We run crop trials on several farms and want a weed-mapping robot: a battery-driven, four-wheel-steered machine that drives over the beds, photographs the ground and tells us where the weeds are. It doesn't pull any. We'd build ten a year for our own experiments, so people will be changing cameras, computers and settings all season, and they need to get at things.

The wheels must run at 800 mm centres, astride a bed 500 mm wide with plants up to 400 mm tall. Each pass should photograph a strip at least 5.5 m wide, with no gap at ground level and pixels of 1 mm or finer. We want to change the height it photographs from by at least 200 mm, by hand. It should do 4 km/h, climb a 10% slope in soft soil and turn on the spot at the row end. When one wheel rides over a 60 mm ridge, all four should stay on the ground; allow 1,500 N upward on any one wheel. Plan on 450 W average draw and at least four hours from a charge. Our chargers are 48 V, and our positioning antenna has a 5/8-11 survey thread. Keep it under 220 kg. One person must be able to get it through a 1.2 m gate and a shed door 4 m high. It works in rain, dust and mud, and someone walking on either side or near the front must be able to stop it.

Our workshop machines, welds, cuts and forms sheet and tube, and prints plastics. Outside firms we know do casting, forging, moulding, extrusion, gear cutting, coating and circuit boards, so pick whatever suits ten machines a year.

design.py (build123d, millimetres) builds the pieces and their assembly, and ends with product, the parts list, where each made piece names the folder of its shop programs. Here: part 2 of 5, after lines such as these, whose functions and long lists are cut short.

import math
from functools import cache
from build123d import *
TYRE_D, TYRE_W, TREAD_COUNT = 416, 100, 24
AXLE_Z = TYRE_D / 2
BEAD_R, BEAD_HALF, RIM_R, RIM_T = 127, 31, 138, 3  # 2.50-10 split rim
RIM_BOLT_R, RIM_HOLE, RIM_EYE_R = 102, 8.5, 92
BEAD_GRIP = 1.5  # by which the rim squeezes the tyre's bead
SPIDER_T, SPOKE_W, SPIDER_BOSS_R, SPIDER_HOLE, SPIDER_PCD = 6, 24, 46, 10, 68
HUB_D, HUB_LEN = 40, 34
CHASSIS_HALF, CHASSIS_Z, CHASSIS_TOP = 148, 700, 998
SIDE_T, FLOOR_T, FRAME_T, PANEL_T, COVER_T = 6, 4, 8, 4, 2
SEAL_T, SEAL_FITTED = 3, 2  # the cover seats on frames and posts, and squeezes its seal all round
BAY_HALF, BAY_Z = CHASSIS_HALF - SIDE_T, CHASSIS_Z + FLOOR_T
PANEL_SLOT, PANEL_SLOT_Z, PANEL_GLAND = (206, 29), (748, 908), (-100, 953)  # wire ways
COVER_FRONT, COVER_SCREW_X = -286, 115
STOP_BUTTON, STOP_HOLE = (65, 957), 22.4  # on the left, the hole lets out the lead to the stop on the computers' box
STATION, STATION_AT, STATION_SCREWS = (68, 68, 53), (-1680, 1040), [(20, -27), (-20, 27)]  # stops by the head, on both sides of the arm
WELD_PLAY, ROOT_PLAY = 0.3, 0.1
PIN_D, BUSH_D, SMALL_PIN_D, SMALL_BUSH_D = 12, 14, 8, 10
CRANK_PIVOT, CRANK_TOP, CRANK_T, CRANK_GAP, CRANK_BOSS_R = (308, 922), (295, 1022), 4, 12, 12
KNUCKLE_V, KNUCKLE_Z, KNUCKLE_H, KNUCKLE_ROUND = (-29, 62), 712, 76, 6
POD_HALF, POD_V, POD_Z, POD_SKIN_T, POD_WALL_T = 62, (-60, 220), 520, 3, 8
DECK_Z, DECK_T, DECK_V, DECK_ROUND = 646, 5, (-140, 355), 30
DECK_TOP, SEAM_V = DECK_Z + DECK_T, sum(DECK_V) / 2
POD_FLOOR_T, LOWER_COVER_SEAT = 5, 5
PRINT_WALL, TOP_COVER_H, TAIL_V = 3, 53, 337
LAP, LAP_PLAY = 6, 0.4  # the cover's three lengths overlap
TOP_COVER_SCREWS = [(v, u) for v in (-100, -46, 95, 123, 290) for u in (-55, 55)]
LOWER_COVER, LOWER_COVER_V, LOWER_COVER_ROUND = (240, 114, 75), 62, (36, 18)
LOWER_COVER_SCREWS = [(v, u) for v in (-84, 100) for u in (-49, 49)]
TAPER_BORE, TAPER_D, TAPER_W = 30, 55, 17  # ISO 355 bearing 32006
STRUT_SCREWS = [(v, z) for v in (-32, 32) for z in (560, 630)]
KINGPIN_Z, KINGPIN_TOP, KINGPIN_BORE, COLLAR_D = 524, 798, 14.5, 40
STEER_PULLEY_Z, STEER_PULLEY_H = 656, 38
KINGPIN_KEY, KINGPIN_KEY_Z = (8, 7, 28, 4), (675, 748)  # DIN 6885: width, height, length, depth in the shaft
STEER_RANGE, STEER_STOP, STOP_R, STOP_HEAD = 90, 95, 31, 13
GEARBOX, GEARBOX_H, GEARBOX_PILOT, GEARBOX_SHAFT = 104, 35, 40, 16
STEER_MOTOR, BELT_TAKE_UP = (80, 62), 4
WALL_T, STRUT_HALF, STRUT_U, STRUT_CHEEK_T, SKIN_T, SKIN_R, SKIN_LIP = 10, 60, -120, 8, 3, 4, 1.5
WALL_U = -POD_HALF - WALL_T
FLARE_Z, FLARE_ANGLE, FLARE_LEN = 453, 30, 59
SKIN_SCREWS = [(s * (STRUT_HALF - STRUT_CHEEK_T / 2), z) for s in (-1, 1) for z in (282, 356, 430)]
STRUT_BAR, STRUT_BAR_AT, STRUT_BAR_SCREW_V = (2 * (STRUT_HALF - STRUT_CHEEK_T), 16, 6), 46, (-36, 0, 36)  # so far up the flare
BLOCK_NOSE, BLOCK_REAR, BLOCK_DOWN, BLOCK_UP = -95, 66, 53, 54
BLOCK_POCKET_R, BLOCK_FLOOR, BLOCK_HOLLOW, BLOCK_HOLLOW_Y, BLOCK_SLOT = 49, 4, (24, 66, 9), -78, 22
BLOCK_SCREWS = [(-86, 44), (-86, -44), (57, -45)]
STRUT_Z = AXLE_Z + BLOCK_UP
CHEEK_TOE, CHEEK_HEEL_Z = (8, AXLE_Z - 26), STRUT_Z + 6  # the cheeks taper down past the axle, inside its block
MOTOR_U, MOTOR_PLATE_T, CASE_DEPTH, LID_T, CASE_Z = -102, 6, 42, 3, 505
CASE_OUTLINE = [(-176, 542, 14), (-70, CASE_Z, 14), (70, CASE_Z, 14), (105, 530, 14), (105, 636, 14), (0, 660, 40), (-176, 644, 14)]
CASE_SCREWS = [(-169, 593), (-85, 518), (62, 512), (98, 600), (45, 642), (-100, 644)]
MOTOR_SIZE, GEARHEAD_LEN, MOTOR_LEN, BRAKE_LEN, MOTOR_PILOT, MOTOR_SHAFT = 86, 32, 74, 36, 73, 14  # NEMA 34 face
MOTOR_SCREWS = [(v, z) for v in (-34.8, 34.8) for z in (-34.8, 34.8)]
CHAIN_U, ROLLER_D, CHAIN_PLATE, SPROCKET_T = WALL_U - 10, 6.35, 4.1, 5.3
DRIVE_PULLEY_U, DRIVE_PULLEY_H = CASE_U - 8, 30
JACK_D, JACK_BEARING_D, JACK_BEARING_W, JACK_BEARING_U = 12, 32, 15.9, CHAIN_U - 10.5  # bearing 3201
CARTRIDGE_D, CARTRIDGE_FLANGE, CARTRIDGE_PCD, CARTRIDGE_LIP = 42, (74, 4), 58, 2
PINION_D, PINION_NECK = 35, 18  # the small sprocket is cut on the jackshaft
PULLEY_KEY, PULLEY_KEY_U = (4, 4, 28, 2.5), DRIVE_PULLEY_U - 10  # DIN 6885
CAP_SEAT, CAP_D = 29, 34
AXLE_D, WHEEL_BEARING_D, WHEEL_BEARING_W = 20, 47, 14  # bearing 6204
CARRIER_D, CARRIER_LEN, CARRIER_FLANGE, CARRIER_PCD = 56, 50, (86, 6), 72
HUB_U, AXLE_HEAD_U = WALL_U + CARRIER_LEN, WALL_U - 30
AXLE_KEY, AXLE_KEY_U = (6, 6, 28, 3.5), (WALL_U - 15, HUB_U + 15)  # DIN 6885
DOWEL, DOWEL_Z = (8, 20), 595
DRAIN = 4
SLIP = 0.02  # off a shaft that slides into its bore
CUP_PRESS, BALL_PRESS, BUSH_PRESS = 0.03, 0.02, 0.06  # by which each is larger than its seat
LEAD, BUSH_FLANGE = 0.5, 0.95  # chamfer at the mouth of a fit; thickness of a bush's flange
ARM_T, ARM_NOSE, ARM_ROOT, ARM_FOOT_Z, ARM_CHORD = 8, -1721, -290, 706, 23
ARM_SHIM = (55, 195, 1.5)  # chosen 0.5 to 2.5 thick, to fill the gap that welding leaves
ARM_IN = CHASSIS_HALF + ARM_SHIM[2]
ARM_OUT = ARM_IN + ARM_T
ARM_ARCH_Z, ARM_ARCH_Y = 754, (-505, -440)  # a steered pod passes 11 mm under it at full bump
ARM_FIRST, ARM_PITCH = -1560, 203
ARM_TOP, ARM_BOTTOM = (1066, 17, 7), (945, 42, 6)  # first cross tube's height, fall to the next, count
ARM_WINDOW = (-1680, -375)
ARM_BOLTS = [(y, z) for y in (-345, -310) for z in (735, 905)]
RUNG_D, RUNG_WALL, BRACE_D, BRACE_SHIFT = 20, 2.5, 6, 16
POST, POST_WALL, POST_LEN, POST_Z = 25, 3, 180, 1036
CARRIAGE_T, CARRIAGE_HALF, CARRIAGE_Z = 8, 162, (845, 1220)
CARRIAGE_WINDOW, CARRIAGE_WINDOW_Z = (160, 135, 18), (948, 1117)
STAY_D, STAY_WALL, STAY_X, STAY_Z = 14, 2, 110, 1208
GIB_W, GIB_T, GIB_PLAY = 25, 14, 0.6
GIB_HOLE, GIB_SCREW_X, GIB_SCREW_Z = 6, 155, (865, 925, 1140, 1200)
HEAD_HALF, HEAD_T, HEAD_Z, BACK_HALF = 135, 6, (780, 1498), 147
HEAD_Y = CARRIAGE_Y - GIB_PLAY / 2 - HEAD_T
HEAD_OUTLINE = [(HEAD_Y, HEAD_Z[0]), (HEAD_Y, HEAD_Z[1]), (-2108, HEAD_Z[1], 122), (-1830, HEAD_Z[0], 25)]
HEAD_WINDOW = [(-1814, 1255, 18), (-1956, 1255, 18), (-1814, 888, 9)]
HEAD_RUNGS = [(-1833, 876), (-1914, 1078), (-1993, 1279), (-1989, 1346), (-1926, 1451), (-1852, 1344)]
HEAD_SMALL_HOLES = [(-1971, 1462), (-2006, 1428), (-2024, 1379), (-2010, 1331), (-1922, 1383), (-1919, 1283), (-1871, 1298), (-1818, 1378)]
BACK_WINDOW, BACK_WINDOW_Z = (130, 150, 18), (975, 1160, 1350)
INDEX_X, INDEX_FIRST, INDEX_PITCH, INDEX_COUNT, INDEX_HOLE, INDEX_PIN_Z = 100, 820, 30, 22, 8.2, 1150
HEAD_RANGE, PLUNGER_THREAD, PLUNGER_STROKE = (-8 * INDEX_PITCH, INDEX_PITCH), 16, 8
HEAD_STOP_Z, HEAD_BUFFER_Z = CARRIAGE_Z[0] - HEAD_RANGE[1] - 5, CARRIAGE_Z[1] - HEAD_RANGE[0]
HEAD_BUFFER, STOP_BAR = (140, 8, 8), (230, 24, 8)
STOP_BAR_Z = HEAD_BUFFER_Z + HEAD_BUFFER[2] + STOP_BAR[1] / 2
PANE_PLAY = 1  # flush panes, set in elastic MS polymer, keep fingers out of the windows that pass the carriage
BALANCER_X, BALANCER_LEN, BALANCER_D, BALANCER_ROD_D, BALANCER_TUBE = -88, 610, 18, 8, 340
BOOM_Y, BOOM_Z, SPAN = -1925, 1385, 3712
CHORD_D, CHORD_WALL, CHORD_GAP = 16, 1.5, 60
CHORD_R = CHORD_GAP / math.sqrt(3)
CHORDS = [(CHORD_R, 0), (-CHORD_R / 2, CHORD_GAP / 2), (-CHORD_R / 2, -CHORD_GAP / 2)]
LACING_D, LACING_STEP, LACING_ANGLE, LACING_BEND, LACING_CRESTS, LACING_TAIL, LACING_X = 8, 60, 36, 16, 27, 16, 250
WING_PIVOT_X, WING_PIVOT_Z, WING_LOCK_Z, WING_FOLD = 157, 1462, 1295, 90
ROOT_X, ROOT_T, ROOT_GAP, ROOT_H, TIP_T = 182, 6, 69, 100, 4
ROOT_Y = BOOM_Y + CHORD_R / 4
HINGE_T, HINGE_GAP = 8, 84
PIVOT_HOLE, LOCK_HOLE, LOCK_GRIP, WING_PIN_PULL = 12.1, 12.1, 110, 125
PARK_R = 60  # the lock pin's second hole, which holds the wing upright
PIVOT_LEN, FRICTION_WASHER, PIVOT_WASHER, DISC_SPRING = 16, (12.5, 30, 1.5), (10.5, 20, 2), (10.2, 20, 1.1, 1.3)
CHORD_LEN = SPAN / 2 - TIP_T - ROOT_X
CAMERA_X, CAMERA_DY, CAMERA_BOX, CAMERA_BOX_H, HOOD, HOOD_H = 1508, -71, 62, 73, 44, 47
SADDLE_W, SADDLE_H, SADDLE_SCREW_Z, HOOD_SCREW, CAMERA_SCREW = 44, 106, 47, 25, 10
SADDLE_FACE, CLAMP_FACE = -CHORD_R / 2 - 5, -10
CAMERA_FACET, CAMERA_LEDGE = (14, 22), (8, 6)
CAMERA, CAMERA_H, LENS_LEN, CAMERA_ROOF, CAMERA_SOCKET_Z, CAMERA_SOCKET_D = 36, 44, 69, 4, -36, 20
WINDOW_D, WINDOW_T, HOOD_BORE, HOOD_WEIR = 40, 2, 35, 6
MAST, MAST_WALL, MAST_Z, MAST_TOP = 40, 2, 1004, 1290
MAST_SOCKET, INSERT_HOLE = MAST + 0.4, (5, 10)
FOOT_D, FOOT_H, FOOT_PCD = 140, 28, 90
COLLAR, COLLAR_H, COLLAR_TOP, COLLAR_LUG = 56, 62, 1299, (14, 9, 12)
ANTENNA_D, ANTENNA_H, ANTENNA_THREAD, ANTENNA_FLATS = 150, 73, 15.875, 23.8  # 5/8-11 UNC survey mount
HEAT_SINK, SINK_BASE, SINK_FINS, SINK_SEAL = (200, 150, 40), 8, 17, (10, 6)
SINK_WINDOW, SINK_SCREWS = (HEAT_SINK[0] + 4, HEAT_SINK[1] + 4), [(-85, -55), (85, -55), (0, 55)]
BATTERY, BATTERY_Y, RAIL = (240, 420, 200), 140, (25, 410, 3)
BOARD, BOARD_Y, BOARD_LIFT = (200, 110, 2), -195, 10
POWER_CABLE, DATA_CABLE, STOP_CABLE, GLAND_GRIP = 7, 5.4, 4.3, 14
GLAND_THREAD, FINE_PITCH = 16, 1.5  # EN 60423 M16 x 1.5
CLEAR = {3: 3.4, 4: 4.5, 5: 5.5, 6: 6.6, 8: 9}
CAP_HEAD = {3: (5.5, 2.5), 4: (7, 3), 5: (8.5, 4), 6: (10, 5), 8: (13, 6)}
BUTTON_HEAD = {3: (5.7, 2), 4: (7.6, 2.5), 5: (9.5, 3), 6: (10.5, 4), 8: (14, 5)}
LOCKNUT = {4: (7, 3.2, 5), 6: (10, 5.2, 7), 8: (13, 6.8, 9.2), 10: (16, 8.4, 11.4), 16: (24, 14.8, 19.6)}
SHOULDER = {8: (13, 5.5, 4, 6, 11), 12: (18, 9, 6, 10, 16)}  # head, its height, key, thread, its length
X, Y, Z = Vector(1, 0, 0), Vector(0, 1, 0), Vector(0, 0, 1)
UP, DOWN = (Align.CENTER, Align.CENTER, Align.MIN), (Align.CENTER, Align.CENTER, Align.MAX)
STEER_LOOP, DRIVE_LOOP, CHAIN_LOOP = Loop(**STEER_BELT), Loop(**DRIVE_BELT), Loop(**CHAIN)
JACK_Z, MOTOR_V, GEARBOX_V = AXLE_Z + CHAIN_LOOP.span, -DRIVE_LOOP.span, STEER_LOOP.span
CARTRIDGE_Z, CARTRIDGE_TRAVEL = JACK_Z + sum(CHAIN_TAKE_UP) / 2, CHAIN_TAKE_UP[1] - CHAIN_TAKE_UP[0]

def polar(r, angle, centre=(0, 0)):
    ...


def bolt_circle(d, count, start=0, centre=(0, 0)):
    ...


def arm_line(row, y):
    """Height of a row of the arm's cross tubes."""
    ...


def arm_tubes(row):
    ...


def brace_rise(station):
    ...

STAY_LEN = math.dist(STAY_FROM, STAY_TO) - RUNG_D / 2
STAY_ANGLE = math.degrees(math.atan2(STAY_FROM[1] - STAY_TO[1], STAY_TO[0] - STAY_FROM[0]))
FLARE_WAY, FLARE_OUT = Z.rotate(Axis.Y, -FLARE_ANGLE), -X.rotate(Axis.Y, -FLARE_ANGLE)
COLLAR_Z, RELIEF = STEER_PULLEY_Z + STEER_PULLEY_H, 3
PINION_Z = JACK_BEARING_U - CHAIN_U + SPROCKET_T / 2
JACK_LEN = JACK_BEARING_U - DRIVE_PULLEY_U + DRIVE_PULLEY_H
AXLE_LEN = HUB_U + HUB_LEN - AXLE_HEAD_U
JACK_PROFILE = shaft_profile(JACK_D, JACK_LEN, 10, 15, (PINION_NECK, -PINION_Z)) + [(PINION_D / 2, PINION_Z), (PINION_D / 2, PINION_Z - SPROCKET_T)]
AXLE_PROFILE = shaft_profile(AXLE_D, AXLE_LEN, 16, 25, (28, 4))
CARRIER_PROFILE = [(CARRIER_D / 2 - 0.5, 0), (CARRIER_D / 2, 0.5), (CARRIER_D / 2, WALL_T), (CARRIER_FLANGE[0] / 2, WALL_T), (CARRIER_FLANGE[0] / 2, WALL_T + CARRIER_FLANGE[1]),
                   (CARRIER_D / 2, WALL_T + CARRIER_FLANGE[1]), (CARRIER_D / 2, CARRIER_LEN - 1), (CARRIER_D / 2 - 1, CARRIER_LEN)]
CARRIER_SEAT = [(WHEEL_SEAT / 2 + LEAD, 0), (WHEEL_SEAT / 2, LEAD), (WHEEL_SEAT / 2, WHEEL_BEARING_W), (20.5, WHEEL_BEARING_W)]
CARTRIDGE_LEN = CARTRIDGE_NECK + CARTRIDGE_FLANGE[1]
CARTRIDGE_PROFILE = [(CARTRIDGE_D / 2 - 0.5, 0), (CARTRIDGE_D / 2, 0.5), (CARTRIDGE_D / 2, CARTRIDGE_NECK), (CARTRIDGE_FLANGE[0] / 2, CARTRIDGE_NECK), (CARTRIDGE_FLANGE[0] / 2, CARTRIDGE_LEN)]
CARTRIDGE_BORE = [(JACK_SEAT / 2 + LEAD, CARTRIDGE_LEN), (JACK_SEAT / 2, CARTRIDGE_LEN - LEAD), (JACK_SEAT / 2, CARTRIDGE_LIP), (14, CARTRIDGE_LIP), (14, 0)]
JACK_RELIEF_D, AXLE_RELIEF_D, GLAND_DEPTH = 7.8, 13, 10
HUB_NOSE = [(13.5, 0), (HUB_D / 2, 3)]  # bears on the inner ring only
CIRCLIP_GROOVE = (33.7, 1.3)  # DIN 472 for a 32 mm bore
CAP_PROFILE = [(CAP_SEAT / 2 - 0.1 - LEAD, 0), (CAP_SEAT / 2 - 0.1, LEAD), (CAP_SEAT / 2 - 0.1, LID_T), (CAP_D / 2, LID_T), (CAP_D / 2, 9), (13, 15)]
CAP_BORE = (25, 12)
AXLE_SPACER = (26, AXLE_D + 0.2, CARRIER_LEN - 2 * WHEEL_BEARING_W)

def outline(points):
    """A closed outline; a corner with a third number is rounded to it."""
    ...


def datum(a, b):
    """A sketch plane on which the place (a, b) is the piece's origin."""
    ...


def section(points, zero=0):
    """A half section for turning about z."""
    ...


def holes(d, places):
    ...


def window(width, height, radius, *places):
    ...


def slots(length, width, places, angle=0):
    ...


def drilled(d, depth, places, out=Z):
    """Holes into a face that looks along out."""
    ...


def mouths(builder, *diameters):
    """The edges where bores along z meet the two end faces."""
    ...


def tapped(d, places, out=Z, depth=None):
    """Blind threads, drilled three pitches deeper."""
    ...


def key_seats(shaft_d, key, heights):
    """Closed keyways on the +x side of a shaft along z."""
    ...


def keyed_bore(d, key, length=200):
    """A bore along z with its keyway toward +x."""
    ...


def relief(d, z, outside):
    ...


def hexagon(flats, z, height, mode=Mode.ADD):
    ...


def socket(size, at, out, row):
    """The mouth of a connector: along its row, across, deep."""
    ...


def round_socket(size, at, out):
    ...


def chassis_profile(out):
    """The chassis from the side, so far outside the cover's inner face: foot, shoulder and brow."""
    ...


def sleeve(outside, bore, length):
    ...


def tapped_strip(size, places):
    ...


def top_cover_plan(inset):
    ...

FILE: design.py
def top_cover(first, last, laps, tongue=False):
    """One length of the steering belt's cover. Over each lap it keeps the outer half of its wall, or the inner half as a tongue."""
    inset = (PRINT_WALL + (LAP_PLAY if tongue else -LAP_PLAY)) / 2
    with BuildPart() as cover:
        extrude(top_cover_plan(0), amount=TOP_COVER_H, dir=Z)
        chamfer(cover.edges().group_by(Axis.Z)[-1], 1)
        extrude(top_cover_plan(PRINT_WALL), amount=TOP_COVER_H - PRINT_WALL, dir=Z, mode=Mode.SUBTRACT)
        with Locations(*TOP_COVER_SCREWS):
            Cylinder(6, TOP_COVER_H - PRINT_WALL, align=UP)
        drilled(CLEAR[4] + 0.3, TOP_COVER_H, [(v, u, TOP_COVER_H) for v, u in TOP_COVER_SCREWS])
        drilled(7.6, 4, [(v, u, TOP_COVER_H) for v, u in TOP_COVER_SCREWS])
        drilled(COLLAR_D + 2, PRINT_WALL, [(0, 0, TOP_COVER_H)])
        with BuildSketch(*[Plane.YZ.offset(v) for v in laps]):
            if tongue:
                Rectangle(3 * POD_HALF, 3 * TOP_COVER_H)
            Rectangle(2 * (POD_HALF - inset), 2 * (TOP_COVER_H - inset), mode=Mode.SUBTRACT if tongue else Mode.ADD)
        extrude(amount=LAP + LAP_PLAY, mode=Mode.SUBTRACT)
        split(bisect_by=Plane.YZ.offset(first))
        split(bisect_by=Plane.YZ.offset(last), keep=Keep.BOTTOM)
    return cover.part


def make_nose_cover():
    """Ends at the kingpin, so that it draws off forward from under the knuckle."""
    return top_cover(DECK_V[0] - 1, 0, [-LAP - LAP_PLAY])


def make_middle_cover():
    return top_cover(-LAP, SEAM_V + LAP, [-LAP, SEAM_V - LAP_PLAY], tongue=True)


def make_tail_cover():
    return top_cover(SEAM_V, TAIL_V + 1, [SEAM_V])


def make_lower_cover():
    def plan(inset):
        x, y, (front, rear) = length / 2 - inset, width / 2 - inset, (r - inset for r in LOWER_COVER_ROUND)
        return outline([(-x, -y, front), (x, -y, rear), (x, y, rear), (-x, y, front)])
    length, width, depth = LOWER_COVER
    with BuildPart() as cover:
        extrude(plan(0), amount=depth, dir=-Z)
        chamfer(cover.edges().group_by(Axis.Z)[0], 1)
        with BuildSketch():
            add(plan(PRINT_WALL))
            holes(14, LOWER_COVER_SCREWS)
        extrude(amount=PRINT_WALL - depth, mode=Mode.SUBTRACT)
        drilled(CLEAR[4] + 0.3, depth, [(v, u, 0) for v, u in LOWER_COVER_SCREWS])
        drilled(9, depth - LOWER_COVER_SEAT, [(v, u, -depth) for v, u in LOWER_COVER_SCREWS], -Z)
        drilled(DRAIN, PRINT_WALL, [(length / 2 - 15, 0, -depth)], -Z)  # drain
    return cover.part


# ======================================================================== strut and traction drive
def make_strut_wall():
    top = DECK_Z - AXLE_Z
    with BuildPart() as wall:
        with BuildSketch():
            add(outline([(BLOCK_NOSE, -BLOCK_DOWN, 4), (BLOCK_REAR, -BLOCK_DOWN, 4), (BLOCK_REAR, BLOCK_UP), (STRUT_HALF, BLOCK_UP + 12, 10), (STRUT_HALF, top),
                         (-STRUT_HALF, top), (-STRUT_HALF, BLOCK_UP, 5), (BLOCK_NOSE, BLOCK_UP, 4)]))
            holes(CARRIER_D + 0.3, [(0, 0)])
            holes(6, bolt_circle(CARRIER_PCD, 4, 45))
            holes(CLEAR[5], BLOCK_SCREWS)
            holes(CLEAR[8], [(v, z - AXLE_Z) for v, z in STRUT_SCREWS])
            holes(DOWEL[0], [(0, DOWEL_Z - AXLE_Z)])
        extrude(amount=WALL_T / 2, both=True)
        chamfer(mouths(wall, DOWEL[0]), LEAD)
    return wall.part


def make_strut_cheek():
    inner = STRUT_U + SKIN_T
    flare = inner - (CASE_Z - FLARE_Z) * math.tan(math.radians(FLARE_ANGLE))
    with BuildPart() as cheek:
        with BuildSketch(datum(WALL_U, STRUT_Z)):
            add(outline([(WALL_U, CHEEK_TOE[1]), (WALL_U, DECK_Z), (MOTOR_U, DECK_Z), (MOTOR_U, CASE_Z), (flare, CASE_Z), (inner, FLARE_Z, SKIN_R + SKIN_T),
                         (inner, CHEEK_HEEL_Z), (WALL_U - CHEEK_TOE[0], CHEEK_TOE[1])]))
        extrude(amount=STRUT_CHEEK_T / 2, both=True)
        tapped(4, [(inner - WALL_U, z - STRUT_Z, 0) for v, z in SKIN_SCREWS if v > 0], -X)
    return cheek.part


def make_strut_bar():
    return tapped_strip(STRUT_BAR, [(v, 0) for v in STRUT_BAR_SCREW_V])


def make_strut_skin():
    knee = (0, FLARE_Z - STRUT_Z)
    tip = polar(FLARE_LEN, 90 + FLARE_ANGLE, knee)
    with BuildPart() as skin:
        with BuildSketch(Plane.XZ):
            add(outline([(0, 0), (*knee, SKIN_R + SKIN_T), tip, polar(SKIN_T, 180 + FLARE_ANGLE, tip),
                         (-SKIN_T, knee[1] - SKIN_T * math.tan(math.radians(FLARE_ANGLE / 2)), SKIN_R), (-SKIN_T, 0)]))
        extrude(amount=STRUT_HALF + SKIN_LIP, both=True)
        drilled(CLEAR[4], SKIN_T, [(0, v, z - STRUT_Z) for v, z in SKIN_SCREWS], X)
        drilled(CLEAR[4], SKIN_T, [FLARE_WAY * STRUT_BAR_AT + (0, v, knee[1]) for v in STRUT_BAR_SCREW_V], -FLARE_OUT)
    return skin.part


def make_motor_plate():
    with BuildPart() as plate:
        with BuildSketch(datum(0, JACK_Z)):
            add(outline(CASE_OUTLINE))
            slots(CARTRIDGE_D + 0.3 + CARTRIDGE_TRAVEL, CARTRIDGE_D + 0.3, [(0, CARTRIDGE_Z)], 90)
            holes(6, bolt_circle(CARTRIDGE_PCD, 4, 45, (0, CARTRIDGE_Z)))
            holes(16, STRUT_SCREWS)  # ways for the strut screws and their driver
            slots(MOTOR_PILOT + 0.3 + BELT_TAKE_UP, MOTOR_PILOT + 0.3, [(MOTOR_V, JACK_Z)])
            slots(6 + BELT_TAKE_UP, 6, [(MOTOR_V + v, JACK_Z + z) for v, z in MOTOR_SCREWS])
            holes(4, CASE_SCREWS)
        extrude(amount=MOTOR_PLATE_T / 2, both=True)
    return plate.part


def make_belt_case():
    with BuildPart() as case:
        with BuildSketch(datum(0, JACK_Z)):
            add(outline(CASE_OUTLINE))
            offset(amount=-PRINT_WALL, mode=Mode.SUBTRACT)
            with Locations(*CASE_SCREWS):
                Circle(5.5)
            holes(CLEAR[4] + 0.3, CASE_SCREWS)
        extrude(amount=CASE_DEPTH / 2, both=True)
    return case.part


def make_belt_case_lid():
    with BuildPart() as lid:
        with BuildSketch(datum(0, JACK_Z)):
            add(outline(CASE_OUTLINE))
            holes(CAP_SEAT, [(0, CARTRIDGE_Z)])
            holes(CLEAR[4], CASE_SCREWS)
        extrude(amount=LID_T / 2, both=True)
    return lid.part


def make_shaft_cap():
    with BuildPart() as cap:
        revolve(section([(0, 0), *CAP_PROFILE, (0, CAP_PROFILE[-1][1])]), axis=Axis.Z)
        drilled(*CAP_BORE, [(0, 0, 0)], -Z)
    return cap.part


def pinion_face():
    """ISO 606 06B: each flank is an arc about the next roller, so that the chain rolls out of its seat."""
    r, count, seat, tip = CHAIN_LOOP.radii[1], CHAIN_LOOP.teeth[1], ROLLER_D / 2 + 0.1, PINION_D / 2
    half, flank = 180 / count, CHAIN_LOOP.pitch - seat
    roller, following = Vector(r, 0), Vector(polar(r, 2 * half))
    foot = roller + (following - roller).normalized() * seat
    crest = Vector(polar(tip, 2 * half - math.degrees(math.acos((r ** 2 + tip ** 2 - flank ** 2) / (2 * r * tip)))))
    side = [foot, following + (foot + crest - following * 2).normalized() * flank, crest]
    gap = [Vector(p.X, -p.Y) for p in side[::-1]] + [roller - X * seat, *side, Vector(polar(tip, half))]
    points = [p.rotate(Axis.Z, 2 * half * k) for k in range(count) for p in gap] + gap[:1]
    return Face(Wire([Edge.make_three_point_arc(*points[k:k + 3]) for k in range(0, len(points) - 1, 2)]))


def make_jackshaft():
    with BuildPart() as shaft:
        revolve(section([(0, JACK_PROFILE[0][1]), *JACK_PROFILE[:-2], (0, PINION_Z)]), axis=Axis.Z)
        extrude(Pos(0, 0, PINION_Z) * pinion_face(), amount=SPROCKET_T, dir=-Z)
        relief(JACK_RELIEF_D, JACK_LEN - RELIEF, JACK_D)
        key_seats(JACK_D, PULLEY_KEY, [JACK_BEARING_U - PULLEY_KEY_U])
    return shaft.part


def cartridge_slots():
    return [Pos(x, y, CARTRIDGE_LEN) * SlotOverall(CLEAR[6] + CARTRIDGE_TRAVEL, CLEAR[6]) for x, y in bolt_circle(CARTRIDGE_PCD, 4, 45)]


def make_bearing_cartridge():
    screw_slots = cartridge_slots()
    with BuildPart() as cartridge:
        revolve(section(CARTRIDGE_PROFILE + CARTRIDGE_BORE), axis=Axis.Z)
        drilled(*CIRCLIP_GROOVE, [(0, 0, CARTRIDGE_LIP + JACK_BEARING_W)], -Z)
        for slot in screw_slots:
            extrude(slot, amount=-CARTRIDGE_FLANGE[1], mode=Mode.SUBTRACT)
    return cartridge.part


def make_axle():
    with BuildPart() as axle:
        revolve(section([(0, AXLE_PROFILE[0][1]), *AXLE_PROFILE, (0, AXLE_PROFILE[-1][1])]), axis=Axis.Z)
        relief(AXLE_RELIEF_D, AXLE_LEN - RELIEF, AXLE_D)
        key_seats(AXLE_D, AXLE_KEY, [u - AXLE_HEAD_U for u in AXLE_KEY_U])
    return axle.part


def make_axle_spacer():
    return sleeve(*AXLE_SPACER)


def make_bearing_carrier():
    with BuildPart() as carrier:
        revolve(section(CARRIER_PROFILE + [(r, CARRIER_LEN - z) for r, z in CARRIER_SEAT] + CARRIER_SEAT[::-1]), axis=Axis.Z)
        drilled(CLEAR[6], CARRIER_FLANGE[1], [(x, y, WALL_T) for x, y in bolt_circle(CARRIER_PCD, 4, 45)], -Z)
    return carrier.part


def block_pockets():
    """The chain wheel's room and a slot for each cheek, open toward the strut, and a lightening pocket."""
    r, mouth, toe = BLOCK_POCKET_R, BLOCK_UP + 12, CHEEK_TOE[1] - AXLE_Z
    cheek_slots = [Pos(s * (STRUT_HALF + 0.5 - BLOCK_SLOT / 2), (BLOCK_UP + toe) / 2) * SlotCenterToCenter(BLOCK_UP - toe, BLOCK_SLOT, rotation=90) for s in (-1, 1)]
    return [Circle(r) + Rectangle(2 * r, mouth, align=(Align.CENTER, Align.MIN)), *cheek_slots, Pos(BLOCK_HOLLOW_Y, 0) * RectangleRounded(*BLOCK_HOLLOW)]


def make_left_axle_block():
    thick, pockets = WALL_U - STRUT_U, block_pockets()
    with BuildPart() as block:
        with BuildSketch():
            add(outline([(BLOCK_NOSE, -BLOCK_DOWN, 4), (BLOCK_REAR, -BLOCK_DOWN, 4), (BLOCK_REAR, BLOCK_UP - 0.5), (BLOCK_NOSE, BLOCK_UP - 0.5, 4)]))
        extrude(amount=-thick)
        for pocket in pockets:
            extrude(pocket, amount=thick - BLOCK_FLOOR, dir=-Z, mode=Mode.SUBTRACT)
        tapped(5, [(y, z, 0) for y, z in BLOCK_SCREWS])
        drilled(DRAIN, BLOCK_DOWN - BLOCK_POCKET_R + 1, [(0, -BLOCK_DOWN, -thick / 2)], -Y)  # drain
    return block.part


def make_right_axle_block():
    left = make_left_axle_block()
    with BuildPart() as block:
        mirror(left, about=Plane.XY)
    return block.part


def make_wheel_hub():
    blank = sleeve(HUB_D, AXLE_D, HUB_LEN)
    with BuildPart() as hub:
        add(blank)
        revolve(section([*HUB_NOSE, (HUB_D / 2, 0)]), axis=Axis.Z, mode=Mode.SUBTRACT)
        keyed_bore(AXLE_D, AXLE_KEY)
    return hub.part


def make_wheel_spider():
    with BuildPart() as spider:
        with BuildSketch() as star:
            Circle(SPIDER_BOSS_R)
            for angle in (45, 135):
                SlotCenterToCenter(2 * RIM_BOLT_R - 4, SPOKE_W, rotation=angle)
            fillet(star.vertices().filter_by(lambda p: abs(math.hypot(p.X, p.Y) - SPIDER_BOSS_R) < 0.01 and abs(p.Y) > 1), 25)
            holes(HUB_D + WELD_PLAY, [(0, 0)])
            holes(SPIDER_HOLE, bolt_circle(SPIDER_PCD, 4))
            holes(RIM_HOLE, bolt_circle(2 * RIM_BOLT_R, 4, 45))
        extrude(amount=SPIDER_T / 2, both=True)
    return spider.part


# ======================================================================== arm
def make_arm_side():
    def top(y, shift, *r):
        return y, arm_line(ARM_TOP, y) + shift * ARM_CHORD, *r

    def bottom(y, shift, *r):
        return y, arm_line(ARM_BOTTOM, y) + shift * ARM_CHORD, *r
    knee = ARM_FIRST + ARM_PITCH * (ARM_BOTTOM[0] - ARM_CHORD - ARM_ARCH_Z) / ARM_BOTTOM[1]
    haunch, (front, rear) = list(zip(ARM_ARCH_Y, (ARM_ARCH_Z, ARM_FOOT_Z))), ARM_WINDOW
    with BuildPart() as side:
        with BuildSketch(datum(ARM_ROOT, ARM_FOOT_Z)):
            add(outline([top(ARM_NOSE, 1), bottom(ARM_NOSE, -1), bottom(knee, -1, 100), *[(y, z, 40) for y, z in haunch], (ARM_ROOT, ARM_FOOT_Z, 10), top(ARM_ROOT, 1, 10)]))
            add(outline([top(front, -1, 6), bottom(front, 1, 6), bottom(knee, 1, 60), *[(y + 15, z + 2 * ARM_CHORD, 40) for y, z in haunch],
                         (rear, ARM_FOOT_Z + 2 * ARM_CHORD, 20), top(rear, -1, 20)]), mode=Mode.SUBTRACT)
            holes(RUNG_D + WELD_PLAY, arm_tubes(ARM_TOP) + arm_tubes(ARM_BOTTOM))
            holes(CLEAR[8], ARM_BOLTS)
            holes(CLEAR[4], [(STATION_AT[0] - forward, STATION_AT[1] + up) for forward, up in STATION_SCREWS])
        extrude(amount=ARM_T / 2, both=True)
    return side.part


def make_arm_shim():
    with BuildPart() as shim:
        with BuildSketch(datum(ARM_ROOT, ARM_FOOT_Z)):
            with Locations(tuple(sum(c) / len(ARM_BOLTS) for c in zip(*ARM_BOLTS))):
                RectangleRounded(*ARM_SHIM[:2], 6)
            holes(CLEAR[8], ARM_BOLTS)
        extrude(amount=ARM_SHIM[2] / 2, both=True)
    return shim.part


def round_tube(d, wall, length):
    with BuildPart() as tube:
        with BuildSketch():
            Circle(d / 2)
            Circle(d / 2 - wall, mode=Mode.SUBTRACT)
        extrude(amount=length)
    return tube.part


def square_tube(size, wall, length):
    with BuildPart() as tube:
        with BuildSketch():
            Rectangle(size, size)
            Rectangle(size - 2 * wall, size - 2 * wall, mode=Mode.SUBTRACT)
        extrude(amount=length)
    return tube.part


def make_arm_tube():
    return round_tube(RUNG_D, RUNG_WALL, 2 * ARM_OUT)


def make_nose_post():
    return square_tube(POST, POST_WALL, POST_LEN)


def brace_cut(station):
    """Length and mitre of the diagonal at a station of the arm."""
    return math.hypot(2 * ARM_IN, brace_rise(station)), math.degrees(math.atan2(brace_rise(station), 2 * ARM_IN))


def arm_brace(station):
    length, mitre = brace_cut(station)
    with BuildPart() as brace:
        Cylinder(BRACE_D / 2, length + 2 * BRACE_D)
        for end, keep in ((1, Keep.BOTTOM), (-1, Keep.TOP)):
            split(bisect_by=Plane(origin=(0, 0, end * length / 2), z_dir=(-math.sin(math.radians(mitre)), 0, math.cos(math.radians(mitre)))), keep=keep)
    return brace.part


def make_first_brace():
    return arm_brace(1)


def make_second_brace():
    return arm_brace(2)


def make_third_brace():
    return arm_brace(3)


def make_fourth_brace():
    return arm_brace(4)


def make_fifth_brace():
    return arm_brace(5)


def make_arm_stay():
    with BuildPart() as stay:
        with BuildSketch(Plane.XY.offset(-STAY_D)):
            Circle(STAY_D / 2)
            Circle(STAY_D / 2 - STAY_WALL, mode=Mode.SUBTRACT)
        extrude(amount=STAY_LEN + STAY_D)
        split(bisect_by=Plane(origin=(0, 0, 0), z_dir=(math.sin(math.radians(STAY_ANGLE)), 0, math.cos(math.radians(STAY_ANGLE)))))
    return stay.part


def make_carriage_plate():
    with BuildPart() as plate:
        with BuildSketch(datum(0, CARRIAGE_Z[0])):
            with Locations((0, sum(CARRIAGE_Z) / 2)):
                RectangleRounded(2 * CARRIAGE_HALF, CARRIAGE_Z[1] - CARRIAGE_Z[0], 4)
            window(*CARRIAGE_WINDOW, *[(0, z) for z in CARRIAGE_WINDOW_Z])
            holes(5, [(x, z) for x in (-GIB_SCREW_X, GIB_SCREW_X) for z in GIB_SCREW_Z])
            holes(PLUNGER_THREAD, [(INDEX_X, INDEX_PIN_Z)])
            holes(6, [(BALANCER_X, STOP_BAR_Z - BALANCER_LEN)])
        extrude(amount=CARRIAGE_T / 2, both=True)
    return plate.part


def make_gib():
    length, middle = CARRIAGE_Z[1] - CARRIAGE_Z[0], sum(CARRIAGE_Z) / 2
    with BuildPart() as gib:
        Box(length, GIB_W, GIB_T, align=(Align.CENTER, Align.MIN, Align.MAX))
        with Locations((0, CARRIAGE_HALF - BACK_HALF - GIB_PLAY)):
            Box(length, GIB_W, HEAD_T + GIB_PLAY, align=(Align.CENTER, Align.MIN, Align.MAX), mode=Mode.SUBTRACT)
        drilled(GIB_HOLE, GIB_T, [(z - middle, CARRIAGE_HALF - GIB_SCREW_X, 0) for z in GIB_SCREW_Z])
    return gib.part


# ======================================================================== head and wings
def make_head_side():
    with BuildPart() as side:
        with BuildSketch(datum(HEAD_Y, HEAD_Z[0])):
            add(outline(HEAD_OUTLINE))
            add(outline(HEAD_WINDOW), mode=Mode.SUBTRACT)
            holes(RUNG_D + WELD_PLAY, HEAD_RUNGS)
            holes(CLEAR[6], HEAD_SMALL_HOLES)
        extrude(amount=HEAD_T / 2, both=True)
    return side.part


def make_head_back():
    with BuildPart() as back:
        with BuildSketch(datum(0, HEAD_Z[0])):
            with Locations((0, sum(HEAD_Z) / 2)):
                RectangleRounded(2 * BACK_HALF, HEAD_Z[1] - HEAD_Z[0], 4)
            window(*BACK_WINDOW, *[(0, z) for z in BACK_WINDOW_Z])
            holes(INDEX_HOLE, [(x, INDEX_FIRST + k * INDEX_PITCH) for x in (-INDEX_X, INDEX_X) for k in range(INDEX_COUNT)])
            holes(CLEAR[6], [(0, HEAD_STOP_Z)])
        extrude(amount=HEAD_T / 2, both=True)
    return back.part


def make_head_pane():
    with BuildPart() as pane:
        with BuildSketch():
            RectangleRounded(*BACK_WINDOW)
            offset(amount=-PANE_PLAY)
        extrude(amount=HEAD_T / 2, both=True)
    return pane.part


def make_stop_bar():
    with BuildPart() as bar:
        with BuildSketch():
            Rectangle(*STOP_BAR[:2])
            holes(6, [(BALANCER_X, 0)])
        extrude(amount=STOP_BAR[2] / 2, both=True)
    return bar.part


def make_head_buffer():
    with BuildPart() as buffer:
        Box(*HEAD_BUFFER, align=UP)
    return buffer.part


def make_head_rung():
    return round_tube(RUNG_D, RUNG_WALL, 2 * HEAD_HALF)


def make_hinge_rib():
    out, waist, park, low, high = WING_PIVOT_X + 17, HEAD_HALF + 12, WING_PIVOT_X + PARK_R, WING_LOCK_Z, WING_PIVOT_Z
    with BuildPart() as rib:
        with BuildSketch(datum(WING_PIVOT_X, WING_PIVOT_Z)):
            add(outline([(HEAD_HALF, low - 18), (out, low - 18, 16), (out, low + 14, 16), (waist, low + 40, 20),
                         (waist, high - 28, 20), (park + 15, high - 13, 14), (park + 15, high + 14, 14), (HEAD_HALF, high + 24)]))
            holes(PIVOT_HOLE, [(WING_PIVOT_X, high)])
            holes(LOCK_HOLE, [(WING_PIVOT_X, low), (park, high)])
        extrude(amount=HINGE_T / 2, both=True)
    return rib.part


def make_wing_cheek():
    """Its heel meets the head with the wing level, and its horn with the wing upright."""
    x, low, high, stand = WING_PIVOT_X, WING_LOCK_Z, WING_PIVOT_Z, WING_PIVOT_X - HEAD_HALF
    with BuildPart() as cheek:
        with BuildSketch(datum(x, high)):
            add(outline([(HEAD_HALF, low - 14, 3), (x + 18, low - 14, 14), (x + 36, BOOM_Z - 39, 40), (LACING_X, BOOM_Z - 39, 3), (LACING_X, BOOM_Z - 24, 3),
                         (ROOT_X + 12, BOOM_Z - 24, 18), (ROOT_X + 12, BOOM_Z + 24, 18), (LACING_X, BOOM_Z + 24, 3), (LACING_X, BOOM_Z + 39, 3),
                         (x + 36, BOOM_Z + 39, 30), (x + 24, high + stand, 3), (x + 14, high + stand), (x - 15, high + 12, 14), (x - 15, low + 20), (HEAD_HALF, low + 8)]))
            holes(BUSH_D, [(x, high)])
            holes(LOCK_HOLE, [(x, low), polar(PARK_R, -WING_FOLD, (x, high))])
        extrude(amount=ROOT_T / 2, both=True)
        chamfer(mouths(cheek, BUSH_D), LEAD)
    return cheek.part


def make_wing_root():
    with BuildPart() as root:
        with BuildSketch():
            Rectangle(ROOT_GAP, ROOT_H)
            holes(26, [(BOOM_Y - ROOT_Y, 0)])
        extrude(amount=ROOT_T / 2, both=True)
    return root.part


def make_wing_chord():
    return round_tube(CHORD_D, CHORD_WALL, CHORD_LEN)


def lacing_corners():
    """The zigzag's path, with its corners sharp."""
    rise = LACING_STEP / 2 * math.tan(math.radians(LACING_ANGLE))
    tail = LACING_TAIL + LACING_BEND * math.tan(math.radians(LACING_ANGLE))
    crests = [(k * LACING_STEP, rise * (-1) ** k) for k in range(LACING_CRESTS)]
    return [polar(tail, 180 + LACING_ANGLE, crests[0]), *crests, polar(tail, -LACING_ANGLE, crests[-1])]


def make_wing_lacing():
    with BuildPart() as lacing:
        with BuildLine():
            FilletPolyline(*lacing_corners(), radius=LACING_BEND)
        with BuildSketch(Plane(origin=(*lacing_corners()[0], 0), x_dir=Z, z_dir=(*polar(1, LACING_ANGLE), 0))):
            Circle(LACING_D / 2)
        sweep()
    return lacing.part


def wing_triangle(margin, radius):
    """The wing's section, so far outside the chords' axes."""
    return outline([(*p, radius) for p in bolt_circle(2 * CHORD_R + 4 * margin, 3)])


def make_wing_tip():
    with BuildPart() as tip:
        with BuildSketch():
            add(wing_triangle(13, 6))
            holes(20, [(0, 0)])
        extrude(amount=TIP_T / 2, both=True)
    return tip.part

def hood_screws():
    return [(x, y) for x in (-HOOD_SCREW, HOOD_SCREW) for y in (-HOOD_SCREW, HOOD_SCREW)]


def make_camera_housing():
    back = CAMERA_DY + CAMERA_BOX / 2
    with BuildPart() as housing:
        with BuildSketch(Plane(origin=(0, CAMERA_DY, 0))):
            RectangleRounded(CAMERA_BOX, CAMERA_BOX, 5)
        extrude(amount=-CAMERA_BOX_H)
        split(bisect_by=Plane(origin=(CAMERA_BOX / 2, back - CAMERA_BOX, -CAMERA_FACET[1]), z_dir=(-CAMERA_FACET[1], CAMERA_FACET[1], -CAMERA_FACET[0])))
        with Locations((0, back, -CAMERA_BOX_H)):
            Box(SADDLE_W, *CAMERA_LEDGE, align=(Align.CENTER, Align.MIN, Align.MIN))
        with BuildSketch(Plane.YZ):  # saddle
            add(outline([(back, -SADDLE_H / 2), (SADDLE_FACE, -SADDLE_H / 2), (SADDLE_FACE, SADDLE_H / 2), (back, SADDLE_H / 2, 4)]))
            holes(CHORD_D, CHORDS[1:])
        extrude(amount=SADDLE_W / 2, both=True)
        with BuildSketch(Plane.YZ.offset(-SADDLE_W / 2), Plane.YZ.offset(SADDLE_W / 2 - 5)):  # gussets
            add(outline([(back - 34, 0), (back, 0), (back, 42)]))
        extrude(amount=5)
        with BuildSketch(Plane(origin=(0, CAMERA_DY, -CAMERA_ROOF))):
            Rectangle(CAMERA_BOX - 2 * PRINT_WALL, CAMERA_BOX - 2 * PRINT_WALL)
            holes(10, hood_screws())
        extrude(amount=-CAMERA_BOX_H, mode=Mode.SUBTRACT)
        drilled(2.3, 10, [(x, CAMERA_DY + y, -CAMERA_BOX_H) for x, y in hood_screws()], -Z)
        drilled(CLEAR[4], CAMERA_ROOF, [(x, CAMERA_DY, 0) for x in (-CAMERA_SCREW, CAMERA_SCREW)])
        drilled(CAMERA_SOCKET_D + 1, PRINT_WALL, [(CAMERA_BOX / 2, CAMERA_DY, CAMERA_SOCKET_Z)], X)
        drilled(*INSERT_HOLE, [(0, SADDLE_FACE, -SADDLE_SCREW_Z)], Y)
        drilled(CLEAR[4], SADDLE_FACE - back, [(0, SADDLE_FACE, SADDLE_SCREW_Z)], Y)
    return housing.part


def make_camera_clamp():
    foot = SADDLE_FACE + 5
    with BuildPart() as clamp:
        with BuildSketch(Plane.YZ):
            add(wing_triangle(CHORD_D / 2 + 6, CHORD_D / 2 + 6))
            with Locations((CLAMP_FACE, 0)):
                Rectangle(20, SADDLE_H, align=(Align.MAX, Align.CENTER))
            add(wing_triangle(CHORD_D / 2, CHORD_D / 2), mode=Mode.SUBTRACT)
            with Locations((foot, 0)):
                Rectangle(40, 2 * SADDLE_H, align=(Align.MAX, Align.CENTER), mode=Mode.SUBTRACT)
        extrude(amount=SADDLE_W / 2, both=True)
        drilled(CLEAR[4], CLAMP_FACE - foot, [(0, CLAMP_FACE, z) for z in (-SADDLE_SCREW_Z, SADDLE_SCREW_Z)], Y)
    return clamp.part


def make_lens_hood():
    with BuildPart() as hood:
        with BuildSketch():
            RectangleRounded(CAMERA_BOX, CAMERA_BOX, 5)
            holes(CLEAR[3], hood_screws())
            holes(DRAIN, bolt_circle(2 * HOOD_SCREW, 2))  # drains
        extrude(amount=-PRINT_WALL)
        Cylinder(HOOD_BORE / 2 + 2.5, HOOD_WEIR, align=UP)  # keeps water off the window's inside
        with BuildSketch():
            RectangleRounded(HOOD, HOOD, 6)
        extrude(amount=-HOOD_H)
        drilled(HOOD_BORE, HOOD_WEIR + HOOD_H, [(0, 0, HOOD_WEIR)])
        drilled(WINDOW_D + 0.4, WINDOW_T, [(0, 0, -HOOD_H)], -Z)
    return hood.part


# ======================================================================== mast
def make_mast():
    return square_tube(MAST, MAST_WALL, MAST_TOP - MAST_Z)


def make_mast_foot():
    with BuildPart() as foot:
        revolve(section([(0, 0), (FOOT_D / 2, 0), (FOOT_D / 2, 8, 4), (36, FOOT_H, 20), (0, FOOT_H)]), axis=Axis.Z)
        socket((MAST_SOCKET, MAST_SOCKET, CHASSIS_TOP + COVER_T + FOOT_H - MAST_Z), (0, 0, FOOT_H), Z, X)
        drilled(*INSERT_HOLE, [(x, y, 0) for x, y in bolt_circle(FOOT_PCD, 4)], -Z)
    return foot.part


def make_mast_collar():
    with BuildPart() as collar:
        with BuildSketch():
            RectangleRounded(COLLAR, COLLAR, 6)
            holes(16.5, [(0, 0)])
        extrude(amount=-COLLAR_H)
        with BuildSketch(Plane(origin=(0, COLLAR / 2, -COLLAR_H), x_dir=Y, z_dir=X)):
            width, out, height = COLLAR_LUG
            add(outline([(0, 0), (out, 0, 3), (out, height, 3), (0, height + out + 2)]))
        extrude(amount=width / 2, both=True)
        socket((MAST_SOCKET, MAST_SOCKET, COLLAR_H - COLLAR_TOP + MAST_TOP), (0, 0, -COLLAR_H), -Z, X)
        with BuildSketch(Plane.XY.offset(MAST_TOP - COLLAR_TOP)):  # keeps the antenna's bolt from turning
            RectangleRounded(MAST - 2 * MAST_WALL - 1, MAST - 2 * MAST_WALL - 1, 3)
            RegularPolygon(ANTENNA_FLATS / 2 + 0.3, 6, major_radius=False, mode=Mode.SUBTRACT)
        extrude(amount=-8)
    return collar.part


# ======================================================================== standard parts
def shank(d, length):
    tip = min(0.12 * d, 0.6)
    return [(d / 2, 0), (d / 2, tip - length), (d / 2 - tip, -length), (0, -length)]


@cache
def make_cap_screw(d, length):
    head, key = CAP_HEAD[d]
    with BuildPart() as screw:
        revolve(section([(0, d), (0.45 * head, d), (head / 2, 0.9 * d), (head / 2, 0), *shank(d, length)]), axis=Axis.Z)
        hexagon(key, 0.45 * d, d, Mode.SUBTRACT)
    return screw.part


@cache
def make_button_screw(d, length):
    head, key = BUTTON_HEAD[d]
    with BuildPart() as screw:
        revolve(section([(0, 0.55 * d), (0.62 * key, 0.55 * d), (0.45 * head, 0.22 * d), (head / 2, 0.08 * d), (head / 2, 0), *shank(d, length)]), axis=Axis.Z)
        hexagon(key, 0.2 * d, d, Mode.SUBTRACT)
    return screw.part


def make_tapping_screw():
    with BuildPart() as screw:
        revolve(section([(0, 2.4), (1.8, 2.4), (2.75, 1.4), (2.75, 0), (1.45, 0), (1.45, -7.2), (0.3, -9.5), (0, -9.5)]), axis=Axis.Z)
        for row in (X, Y):
            socket((2.8, 0.6, 1.3), (0, 0, 2.4), Z, row)
    return screw.part


def make_set_screw(d, length):
    with BuildPart() as screw:
        revolve(section([(0, 0), *shank(d, length)]), axis=Axis.Z)
        hexagon(d / 2, -d / 2, d, Mode.SUBTRACT)
    return screw.part


@cache
def make_shoulder_screw(d, length):
    head, height, key, thread, tail = SHOULDER[d]
    with BuildPart() as screw:
        revolve(section([(0, height), (head / 2 - 0.6, height), (head / 2, height - 0.6), (head / 2, 0), (d / 2 - SLIP, 0), (d / 2 - SLIP, -length),
                         *[(r, z - length) for r, z in shank(thread, tail)]]), axis=Axis.Z)
        hexagon(key, 0.4 * height, height, Mode.SUBTRACT)
    return screw.part


@cache
def make_locknut(d):
    flats, body, height = LOCKNUT[d]
    with BuildPart() as nut:
        hexagon(flats, 0, body)
        with Locations((0, 0, body)):
            Cone(0.47 * flats, 0.4 * flats, height - body, align=UP)
        drilled(d, height, [(0, 0, height)])
    return nut.part


def make_jam_nut():
    with BuildPart() as nut:
        hexagon(13, 0, 4)
        drilled(8, 4, [(0, 0, 4)])
    return nut.part


def make_ring(bore, outside, height):
    """A washer, a bearing's inner ring or an encoder ring."""
    return round_tube(outside, (outside - bore) / 2, height)


def make_disc_spring():
    """Drawn at its fitted height."""
    bore, outside, thickness, height = DISC_SPRING
    with BuildPart() as spring:
        revolve(section([(outside / 2, 0), (outside / 2, thickness), (bore / 2, height), (bore / 2, height - thickness)]), axis=Axis.Z)
    return spring.part


def make_insert():
    with BuildPart() as insert:
        Cylinder(2.5, 8, align=DOWN)
        drilled(4, 8, [(0, 0, 0)])
    return insert.part


def make_dowel(plain):
    """A grooved pin that is smooth over its plain length."""
    with BuildPart() as dowel:
        Cylinder(DOWEL[0] / 2 - SLIP, DOWEL[1], align=UP)
        chamfer(dowel.edges().filter_by(GeomType.CIRCLE), LEAD)
        with Locations((0, 0, plain + 1)):
            Cylinder(DOWEL[0] / 2 + 0.04, DOWEL[1] - plain - 2, align=UP)  # the grooves' three ridges
    return dowel.part


def make_bearing_nut():
    with BuildPart() as nut:
        revolve(section([(15, 0), (19, 0), (22.5, 2), (22.5, 7), (15, 7)]), axis=Axis.Z)
        with PolarLocations(22.5, 4):
            Box(4, 5, 20, mode=Mode.SUBTRACT)
    return nut.part


def make_key(key):
    with BuildPart() as bar:
        with BuildSketch(Plane(origin=(0, 0, 0), x_dir=Z, z_dir=X)):
            SlotOverall(key[2], key[0])
        extrude(amount=key[1])
    return bar.part


@cache
def make_bush(bore, length, flange):
    with BuildPart() as bush:
        Cylinder(bore / 2 + 1 + BUSH_PRESS / 2, length - 1, align=DOWN)
        Cylinder(flange / 2, BUSH_FLANGE, align=UP)
        Cylinder(bore / 2 + SLIP, 2 * length, mode=Mode.SUBTRACT)
    return bush.part


def make_lock_pin(d, grip):
    with BuildPart() as pin:  # without its two balls
        r = d / 2 - SLIP
        revolve(section([(0, 18), (3, 18), (3, 15), (d / 2 + 5, 15), (d / 2 + 5, 11), (d / 2 + 1, 9), (d / 2 + 1, 3), (d / 2 + 3, 3), (d / 2 + 3, 0),
                         (r, 0), (r, -grip - 7), (r - 1, -grip - 8), (0, -grip - 8)]), axis=Axis.Z)
    return pin.part


def make_plunger_body():
    with BuildPart() as body:
        Cylinder(PLUNGER_THREAD / 2, CARRIAGE_T - 0.3, align=DOWN)
        hexagon(19, 0, 6)
        Cylinder(8, 16, align=UP)
        Cylinder(SMALL_PIN_D / 2 + SLIP, 40, mode=Mode.SUBTRACT)
        drilled(11, PLUNGER_STROKE + 3, [(0, 0, 0)], -Z)
    return body.part


def make_plunger_pin():
    r, tip = SMALL_PIN_D / 2 - SLIP, 0.3 - CARRIAGE_T - PLUNGER_STROKE
    with BuildPart() as pin:
        revolve(section([(0, tip), (r - 0.8, tip), (r, tip + 0.8), (r, 0), (5.4, 0), (5.4, 3), (r, 3), (r, 16.2), (9, 16.2), (9, 25), (15.5, 29), (15.5, 36, 4), (0, 36)]), axis=Axis.Z)
    return pin.part


def make_inner_ring(bore, outside, width):
    return make_ring(bore, bore + 0.32 * (outside - bore), width)


def make_outer_ring(bore, outside, width):
    seal, land = bore / 2 + 0.16 * (outside - bore) + 0.05, outside / 2 - 0.12 * (outside - bore)
    with BuildPart() as ring:
        revolve(section([(outside / 2, 0), (outside / 2, width), (land, width), (land, width - 0.3), (seal, width - 0.3), (seal, 0.3), (land, 0.3), (land, 0)]), axis=Axis.Z)
    return ring.part


def make_taper_cup():
    with BuildPart() as cup:
        revolve(section([(22, 0), (TAPER_D / 2, 0), (TAPER_D / 2, 13), (25.7, 13)]), axis=Axis.Z)
    return cup.part


def make_taper_cone():
    with BuildPart() as cone:
        revolve(section([(TAPER_BORE / 2, 0), (21.97, 0), (25.67, 13), (21, 15), (21, TAPER_W), (TAPER_BORE / 2, TAPER_W)]), axis=Axis.Z)
    return cone.part


def make_shaft_seal():
    with BuildPart() as seal:
        revolve(section([(COLLAR_D / 2 - 0.4, -5), (22, -6), (22, -2), (25.5, -2), (25.5, -7), (TAPER_D / 2 + 0.1, -7), (TAPER_D / 2 + 0.1, 0), (COLLAR_D / 2 - 0.2, 0), (21, -2)]), axis=Axis.Z)
    return seal.part


def make_v_ring():
    r, height = COLLAR_D / 2 - 0.6, KNUCKLE_Z - DECK_TOP - TOP_COVER_H
    with BuildPart() as seal:
        revolve(section([(r, 3), (r + 1.5, 3), (r + 5, -0.2), (r + 5.8, 0.4), (r + 2.8, 3.8), (r + 5.3, 3.8), (r + 5.3, height), (r, height)]), axis=Axis.Z)
    return seal.part


def make_circlip():
    with BuildPart() as clip:
        with BuildSketch():
            Circle(CIRCLIP_GROOVE[0] / 2)
            holes(28, [(0, 0)])
            window(10, 6, 1, (15, 0))
        extrude(amount=1.2)
    return clip.part


def make_rod_end():
    with BuildPart() as end:
        Cylinder(12, 9, rotation=(0, 90, 0))
        revolve(section([(0, -10), (4.5, -10), (4.5, -13), (4, -17), (4, -41), (3.2, -42), (0, -42)]), axis=Axis.Z)
        Sphere(7.97, rotation=(0, 90, 0), mode=Mode.SUBTRACT)
    return end.part


def make_rod_end_ball():
    with BuildPart() as ball:
        Sphere(7.94)
        Box(20, 20, CRANK_GAP, mode=Mode.INTERSECT)
        Cylinder(SMALL_PIN_D / 2, 20, mode=Mode.SUBTRACT)
    return ball.part


def make_gland(cable, apart=0):
    """Drawn tightened on its cable, or on two that lie so far to each side of its middle."""
    with BuildPart() as gland:
        revolve(section([(0, -8), (8, -8), (8, 6), (9.5, 6), (9.5, 18), (7, 22), (0, 22)]), axis=Axis.Z)
        hexagon(19, 0, 4)
        hexagon(19.2, 7, 9)
        drilled(cable, 30, [(x, 0, 22) for x in {-apart, apart}])
        drilled(10, 14, [(0, 0, -8)], -Z)
    return gland.part


def make_grommet(hole, bore, wall):
    half, r, lip = wall / 2, hole / 2, 0.6 * hole
    with BuildPart() as grommet:
        revolve(section([(bore / 2, -half - 1.5), (lip, -half - 1.5), (lip, -half), (r, -half), (r, half), (lip, half), (lip, half + 1.5), (bore / 2, half + 1.5)]), axis=Axis.Z)
    return grommet.part


def make_stop_grommet():
    """Flanged on the outside only, so that it slides into its hole, where it is glued."""
    with BuildPart() as grommet:
        Cylinder(STOP_HOLE / 2 - 0.2, SIDE_T, align=DOWN)
        Cylinder(13.5, 1.5, align=UP)
        Cylinder(STOP_CABLE / 2, 4 * SIDE_T, mode=Mode.SUBTRACT)
    return grommet.part


def make_panel_grommet():
    length, width = PANEL_SLOT
    with BuildPart() as grommet:
        with BuildSketch():
            SlotOverall(length + 5, width + 5)
            slots(length - 3, width - 3, [(0, 0)])
        extrude(amount=PANEL_T / 2 + 1.5, both=True)
        with BuildSketch():
            SlotOverall(length + 5, width + 5)
            slots(length, width, [(0, 0)])
        extrude(amount=PANEL_T / 2, both=True, mode=Mode.SUBTRACT)
    return grommet.part


def make_cover_seal():
    with BuildPart() as seal:
        with BuildSketch(Plane(origin=(0, 0, -CHASSIS_TOP), x_dir=Y, z_dir=X)):
            add(outline(chassis_profile(SEAL_T - SEAL_FITTED) + chassis_profile(-SEAL_FITTED)[::-1]))
        extrude(amount=CHASSIS_HALF, both=True)
        with Locations((0, COVER_FRONT + SIDE_T, CHASSIS_Z + SIDE_T - CHASSIS_TOP)):
            Box(2 * BAY_HALF, 1000, 400, align=(Align.CENTER, Align.MIN, Align.MIN), mode=Mode.SUBTRACT)
    return seal.part


def make_sink_seal():
    with BuildPart() as seal:
        Box(*[size + 2 * SINK_SEAL[0] for size in SINK_WINDOW], SINK_SEAL[1], align=UP)
        Box(*SINK_WINDOW, SINK_SEAL[1], align=UP, mode=Mode.SUBTRACT)
    return seal.part


def make_battery_rail():
    with BuildPart() as rail:
        Box(*RAIL, align=UP)
    return rail.part


def make_pod_socket():
    with BuildPart() as body:
        Cylinder(GLAND_THREAD / 2, 8, align=DOWN)
        hexagon(20, 0, 4)
        Cylinder(9.8, POD_SOCKET_H, align=UP)
        round_socket(M12_SOCKET, (0, 0, POD_SOCKET_H), Z)
    return body.part


def make_board_standoff():
    with BuildPart() as post:
        hexagon(5.5, 0, BOARD_LIFT)
        Cylinder(1.5, 6, align=DOWN)
        drilled(3, 7, [(0, 0, BOARD_LIFT)])
    return post.part


# ======================================================================== bought drive parts
def make_tyre():
    crown, half = TYRE_D / 2, TYRE_W / 2
    with BuildPart() as tyre:  # without its inner tube and valve
        with BuildSketch(Plane.XZ):
            with BuildLine():
                ThreePointArc((crown - 17, -half + 4), (crown, 0), (crown - 17, half - 4))
                ThreePointArc((crown - 23, -half + 11), (crown - 10, 0), (crown - 23, half - 11))
                for s in (-1, 1):
                    ThreePointArc((crown - 17, s * (half - 4)), (crown - 36, s * half), (RIM_R + 1, s * BEAD_HALF))
                    Polyline((RIM_R + 1, s * BEAD_HALF), (BEAD_R - BEAD_GRIP, s * BEAD_HALF), (BEAD_R - BEAD_GRIP, s * 21), (RIM_R + 3, s * 21))
                    ThreePointArc((RIM_R + 3, s * 21), (crown - 36, s * (half - 7)), (crown - 23, s * (half - 11)))
            make_face()
        revolve(axis=Axis.Z)
        for s in (-1, 1):  # tread grooves, staggered from side to side
            with Locations(*[Rot(0, 0, 360 * (k + 0.25 * s) / TREAD_COUNT) * Pos(crown, 0, s * 30) * Rot(0, -s * 24, 0) * Rot(s * 25, 0, 0) for k in range(TREAD_COUNT)]):
                Box(22, 5, 52, mode=Mode.SUBTRACT)
    return tyre.part


def make_rim_half():
    with BuildPart() as rim:
        revolve(section([(RIM_EYE_R, 0), (118, 0), (119, 10), (BEAD_R, 16), (BEAD_R, BEAD_HALF), (RIM_R, BEAD_HALF), (RIM_R, BEAD_HALF + 4, 2),
                         (BEAD_R - RIM_T, BEAD_HALF + RIM_T, 4), (BEAD_R - RIM_T, 17.5), (116, 11.5), (115, RIM_T), (RIM_EYE_R, RIM_T)]), axis=Axis.Z)
        drilled(RIM_HOLE, RIM_T, [(x, y, RIM_T) for x, y in bolt_circle(2 * RIM_BOLT_R, 8)])
        drilled(64, RIM_T, [(x, y, RIM_T) for x, y in bolt_circle(144, 8, 22.5)])
    return rim.part


def belt_tooth(pitch):
    """An HTD belt's land inside its pitch line, its back outside, and its tooth's depth."""
    return {5: (0.57, 1.17, 2.06), 8: (0.69, 1.93, 3.38)}[pitch]


def make_belt(loop, width):
    land, back, depth = belt_tooth(loop.pitch)
    flank = [(-0.24, 0), (-0.13, 0.85 * depth), (0.13, 0.85 * depth), (0.24, 0)]
    with BuildPart() as belt:
        with BuildSketch():
            add(loop.face(back))
            add(outline([loop.point(k + s, 0.05 - land - d) for k in range(loop.count) for s, d in flank]), mode=Mode.SUBTRACT)
        extrude(amount=width / 2, both=True)
    return belt.part


def pulley(loop, wheel, height, bore, key, flanges=2):
    land, _, depth = belt_tooth(loop.pitch)
    r = loop.radii[wheel] - land
    with BuildPart() as body:
        with BuildSketch():
            Circle(r)
            with PolarLocations(r, loop.teeth[wheel]):
                SlotOverall(2 * depth, 0.62 * loop.pitch, mode=Mode.SUBTRACT)
        extrude(amount=height)
        for z in (0, height - 2)[:flanges]:
            with Locations((0, 0, z)):
                Cylinder(r + 3, 2, align=UP)
        keyed_bore(bore, key)
    return body.part


MOTOR_KEY = (5, 5, 25, 3)  # DIN 6885, as both motors are sold


def make_kingpin_pulley():
    blank = pulley(STEER_LOOP, 0, STEER_PULLEY_H, TAPER_BORE, KINGPIN_KEY, flanges=1)
    with BuildPart() as wheel:
        add(blank)
        drilled(8, 18, [(0, y, 0) for y in (-STOP_R, STOP_R)], -Z)  # the stop screw's thread, for either hand
    return wheel.part


def make_steering_pulley():
    blank = pulley(STEER_LOOP, 1, STEER_PULLEY_H, GEARBOX_SHAFT, MOTOR_KEY)
    with BuildPart() as wheel:
        add(blank)
        drilled(5, 40, [(-40, 0, STEER_PULLEY_H / 2)], -X)
    return wheel.part


def make_jackshaft_pulley():
    blank = pulley(DRIVE_LOOP, 0, DRIVE_PULLEY_H, JACK_D, PULLEY_KEY, flanges=0)
    with BuildPart() as wheel:
        add(blank)
        Cylinder(10, JACK_BEARING_U - JACK_BEARING_W - DRIVE_PULLEY_U, align=DOWN)
        keyed_bore(JACK_D, PULLEY_KEY)
        drilled(14, DRIVE_PULLEY_H, [(x, y, DRIVE_PULLEY_H) for x, y in bolt_circle(CARTRIDGE_PCD, 4, 45)])  # ways to the cartridge's screws
    return wheel.part


def make_motor_pulley():
    blank = pulley(DRIVE_LOOP, 1, DRIVE_PULLEY_H, MOTOR_SHAFT, MOTOR_KEY)
    with BuildPart() as wheel:
        add(blank)
        drilled(4, 20, [(-20, 0, DRIVE_PULLEY_H / 2)], -X)
    return wheel.part


def make_axle_sprocket():
    r = CHAIN_LOOP.radii[0]
    with BuildPart() as sprocket:
        with BuildSketch():
            Circle(r + 2.2)
            with PolarLocations(r + 2, CHAIN_LOOP.teeth[0]):
                SlotCenterToCenter(4, ROLLER_D + 0.1, mode=Mode.SUBTRACT)
        extrude(amount=SPROCKET_T / 2, both=True)
        with Locations((0, 0, AXLE_HEAD_U - CHAIN_U)):
            Cylinder(16, WALL_U - AXLE_HEAD_U, align=UP)
        keyed_bore(AXLE_D, AXLE_KEY)
    return sprocket.part


def make_chain():
    with BuildPart() as chain:
        with BuildSketch(Plane.XY.offset(2.9), Plane.XY.offset(-5.4)):  # link plates, drawn as two bands
            add(CHAIN_LOOP.face(CHAIN_PLATE))
            add(CHAIN_LOOP.face(-CHAIN_PLATE), mode=Mode.SUBTRACT)
        extrude(amount=2.5)
        with Locations(*[CHAIN_LOOP.point(k) for k in range(CHAIN_LOOP.count)]):
            Cylinder(ROLLER_D / 2, 5.8)
    return chain.part


def keyed_shaft(d, length):
    """A motor's output shaft with its key, from the mounting face."""
    key = make_key(MOTOR_KEY)
    with BuildPart() as shaft:
        with Locations((0, 0, -20)):
            Cylinder(d / 2, length + 20, align=UP)
        with Locations((d / 2 - MOTOR_KEY[3], 0, length - 16)):
            add(key)
    return shaft.part
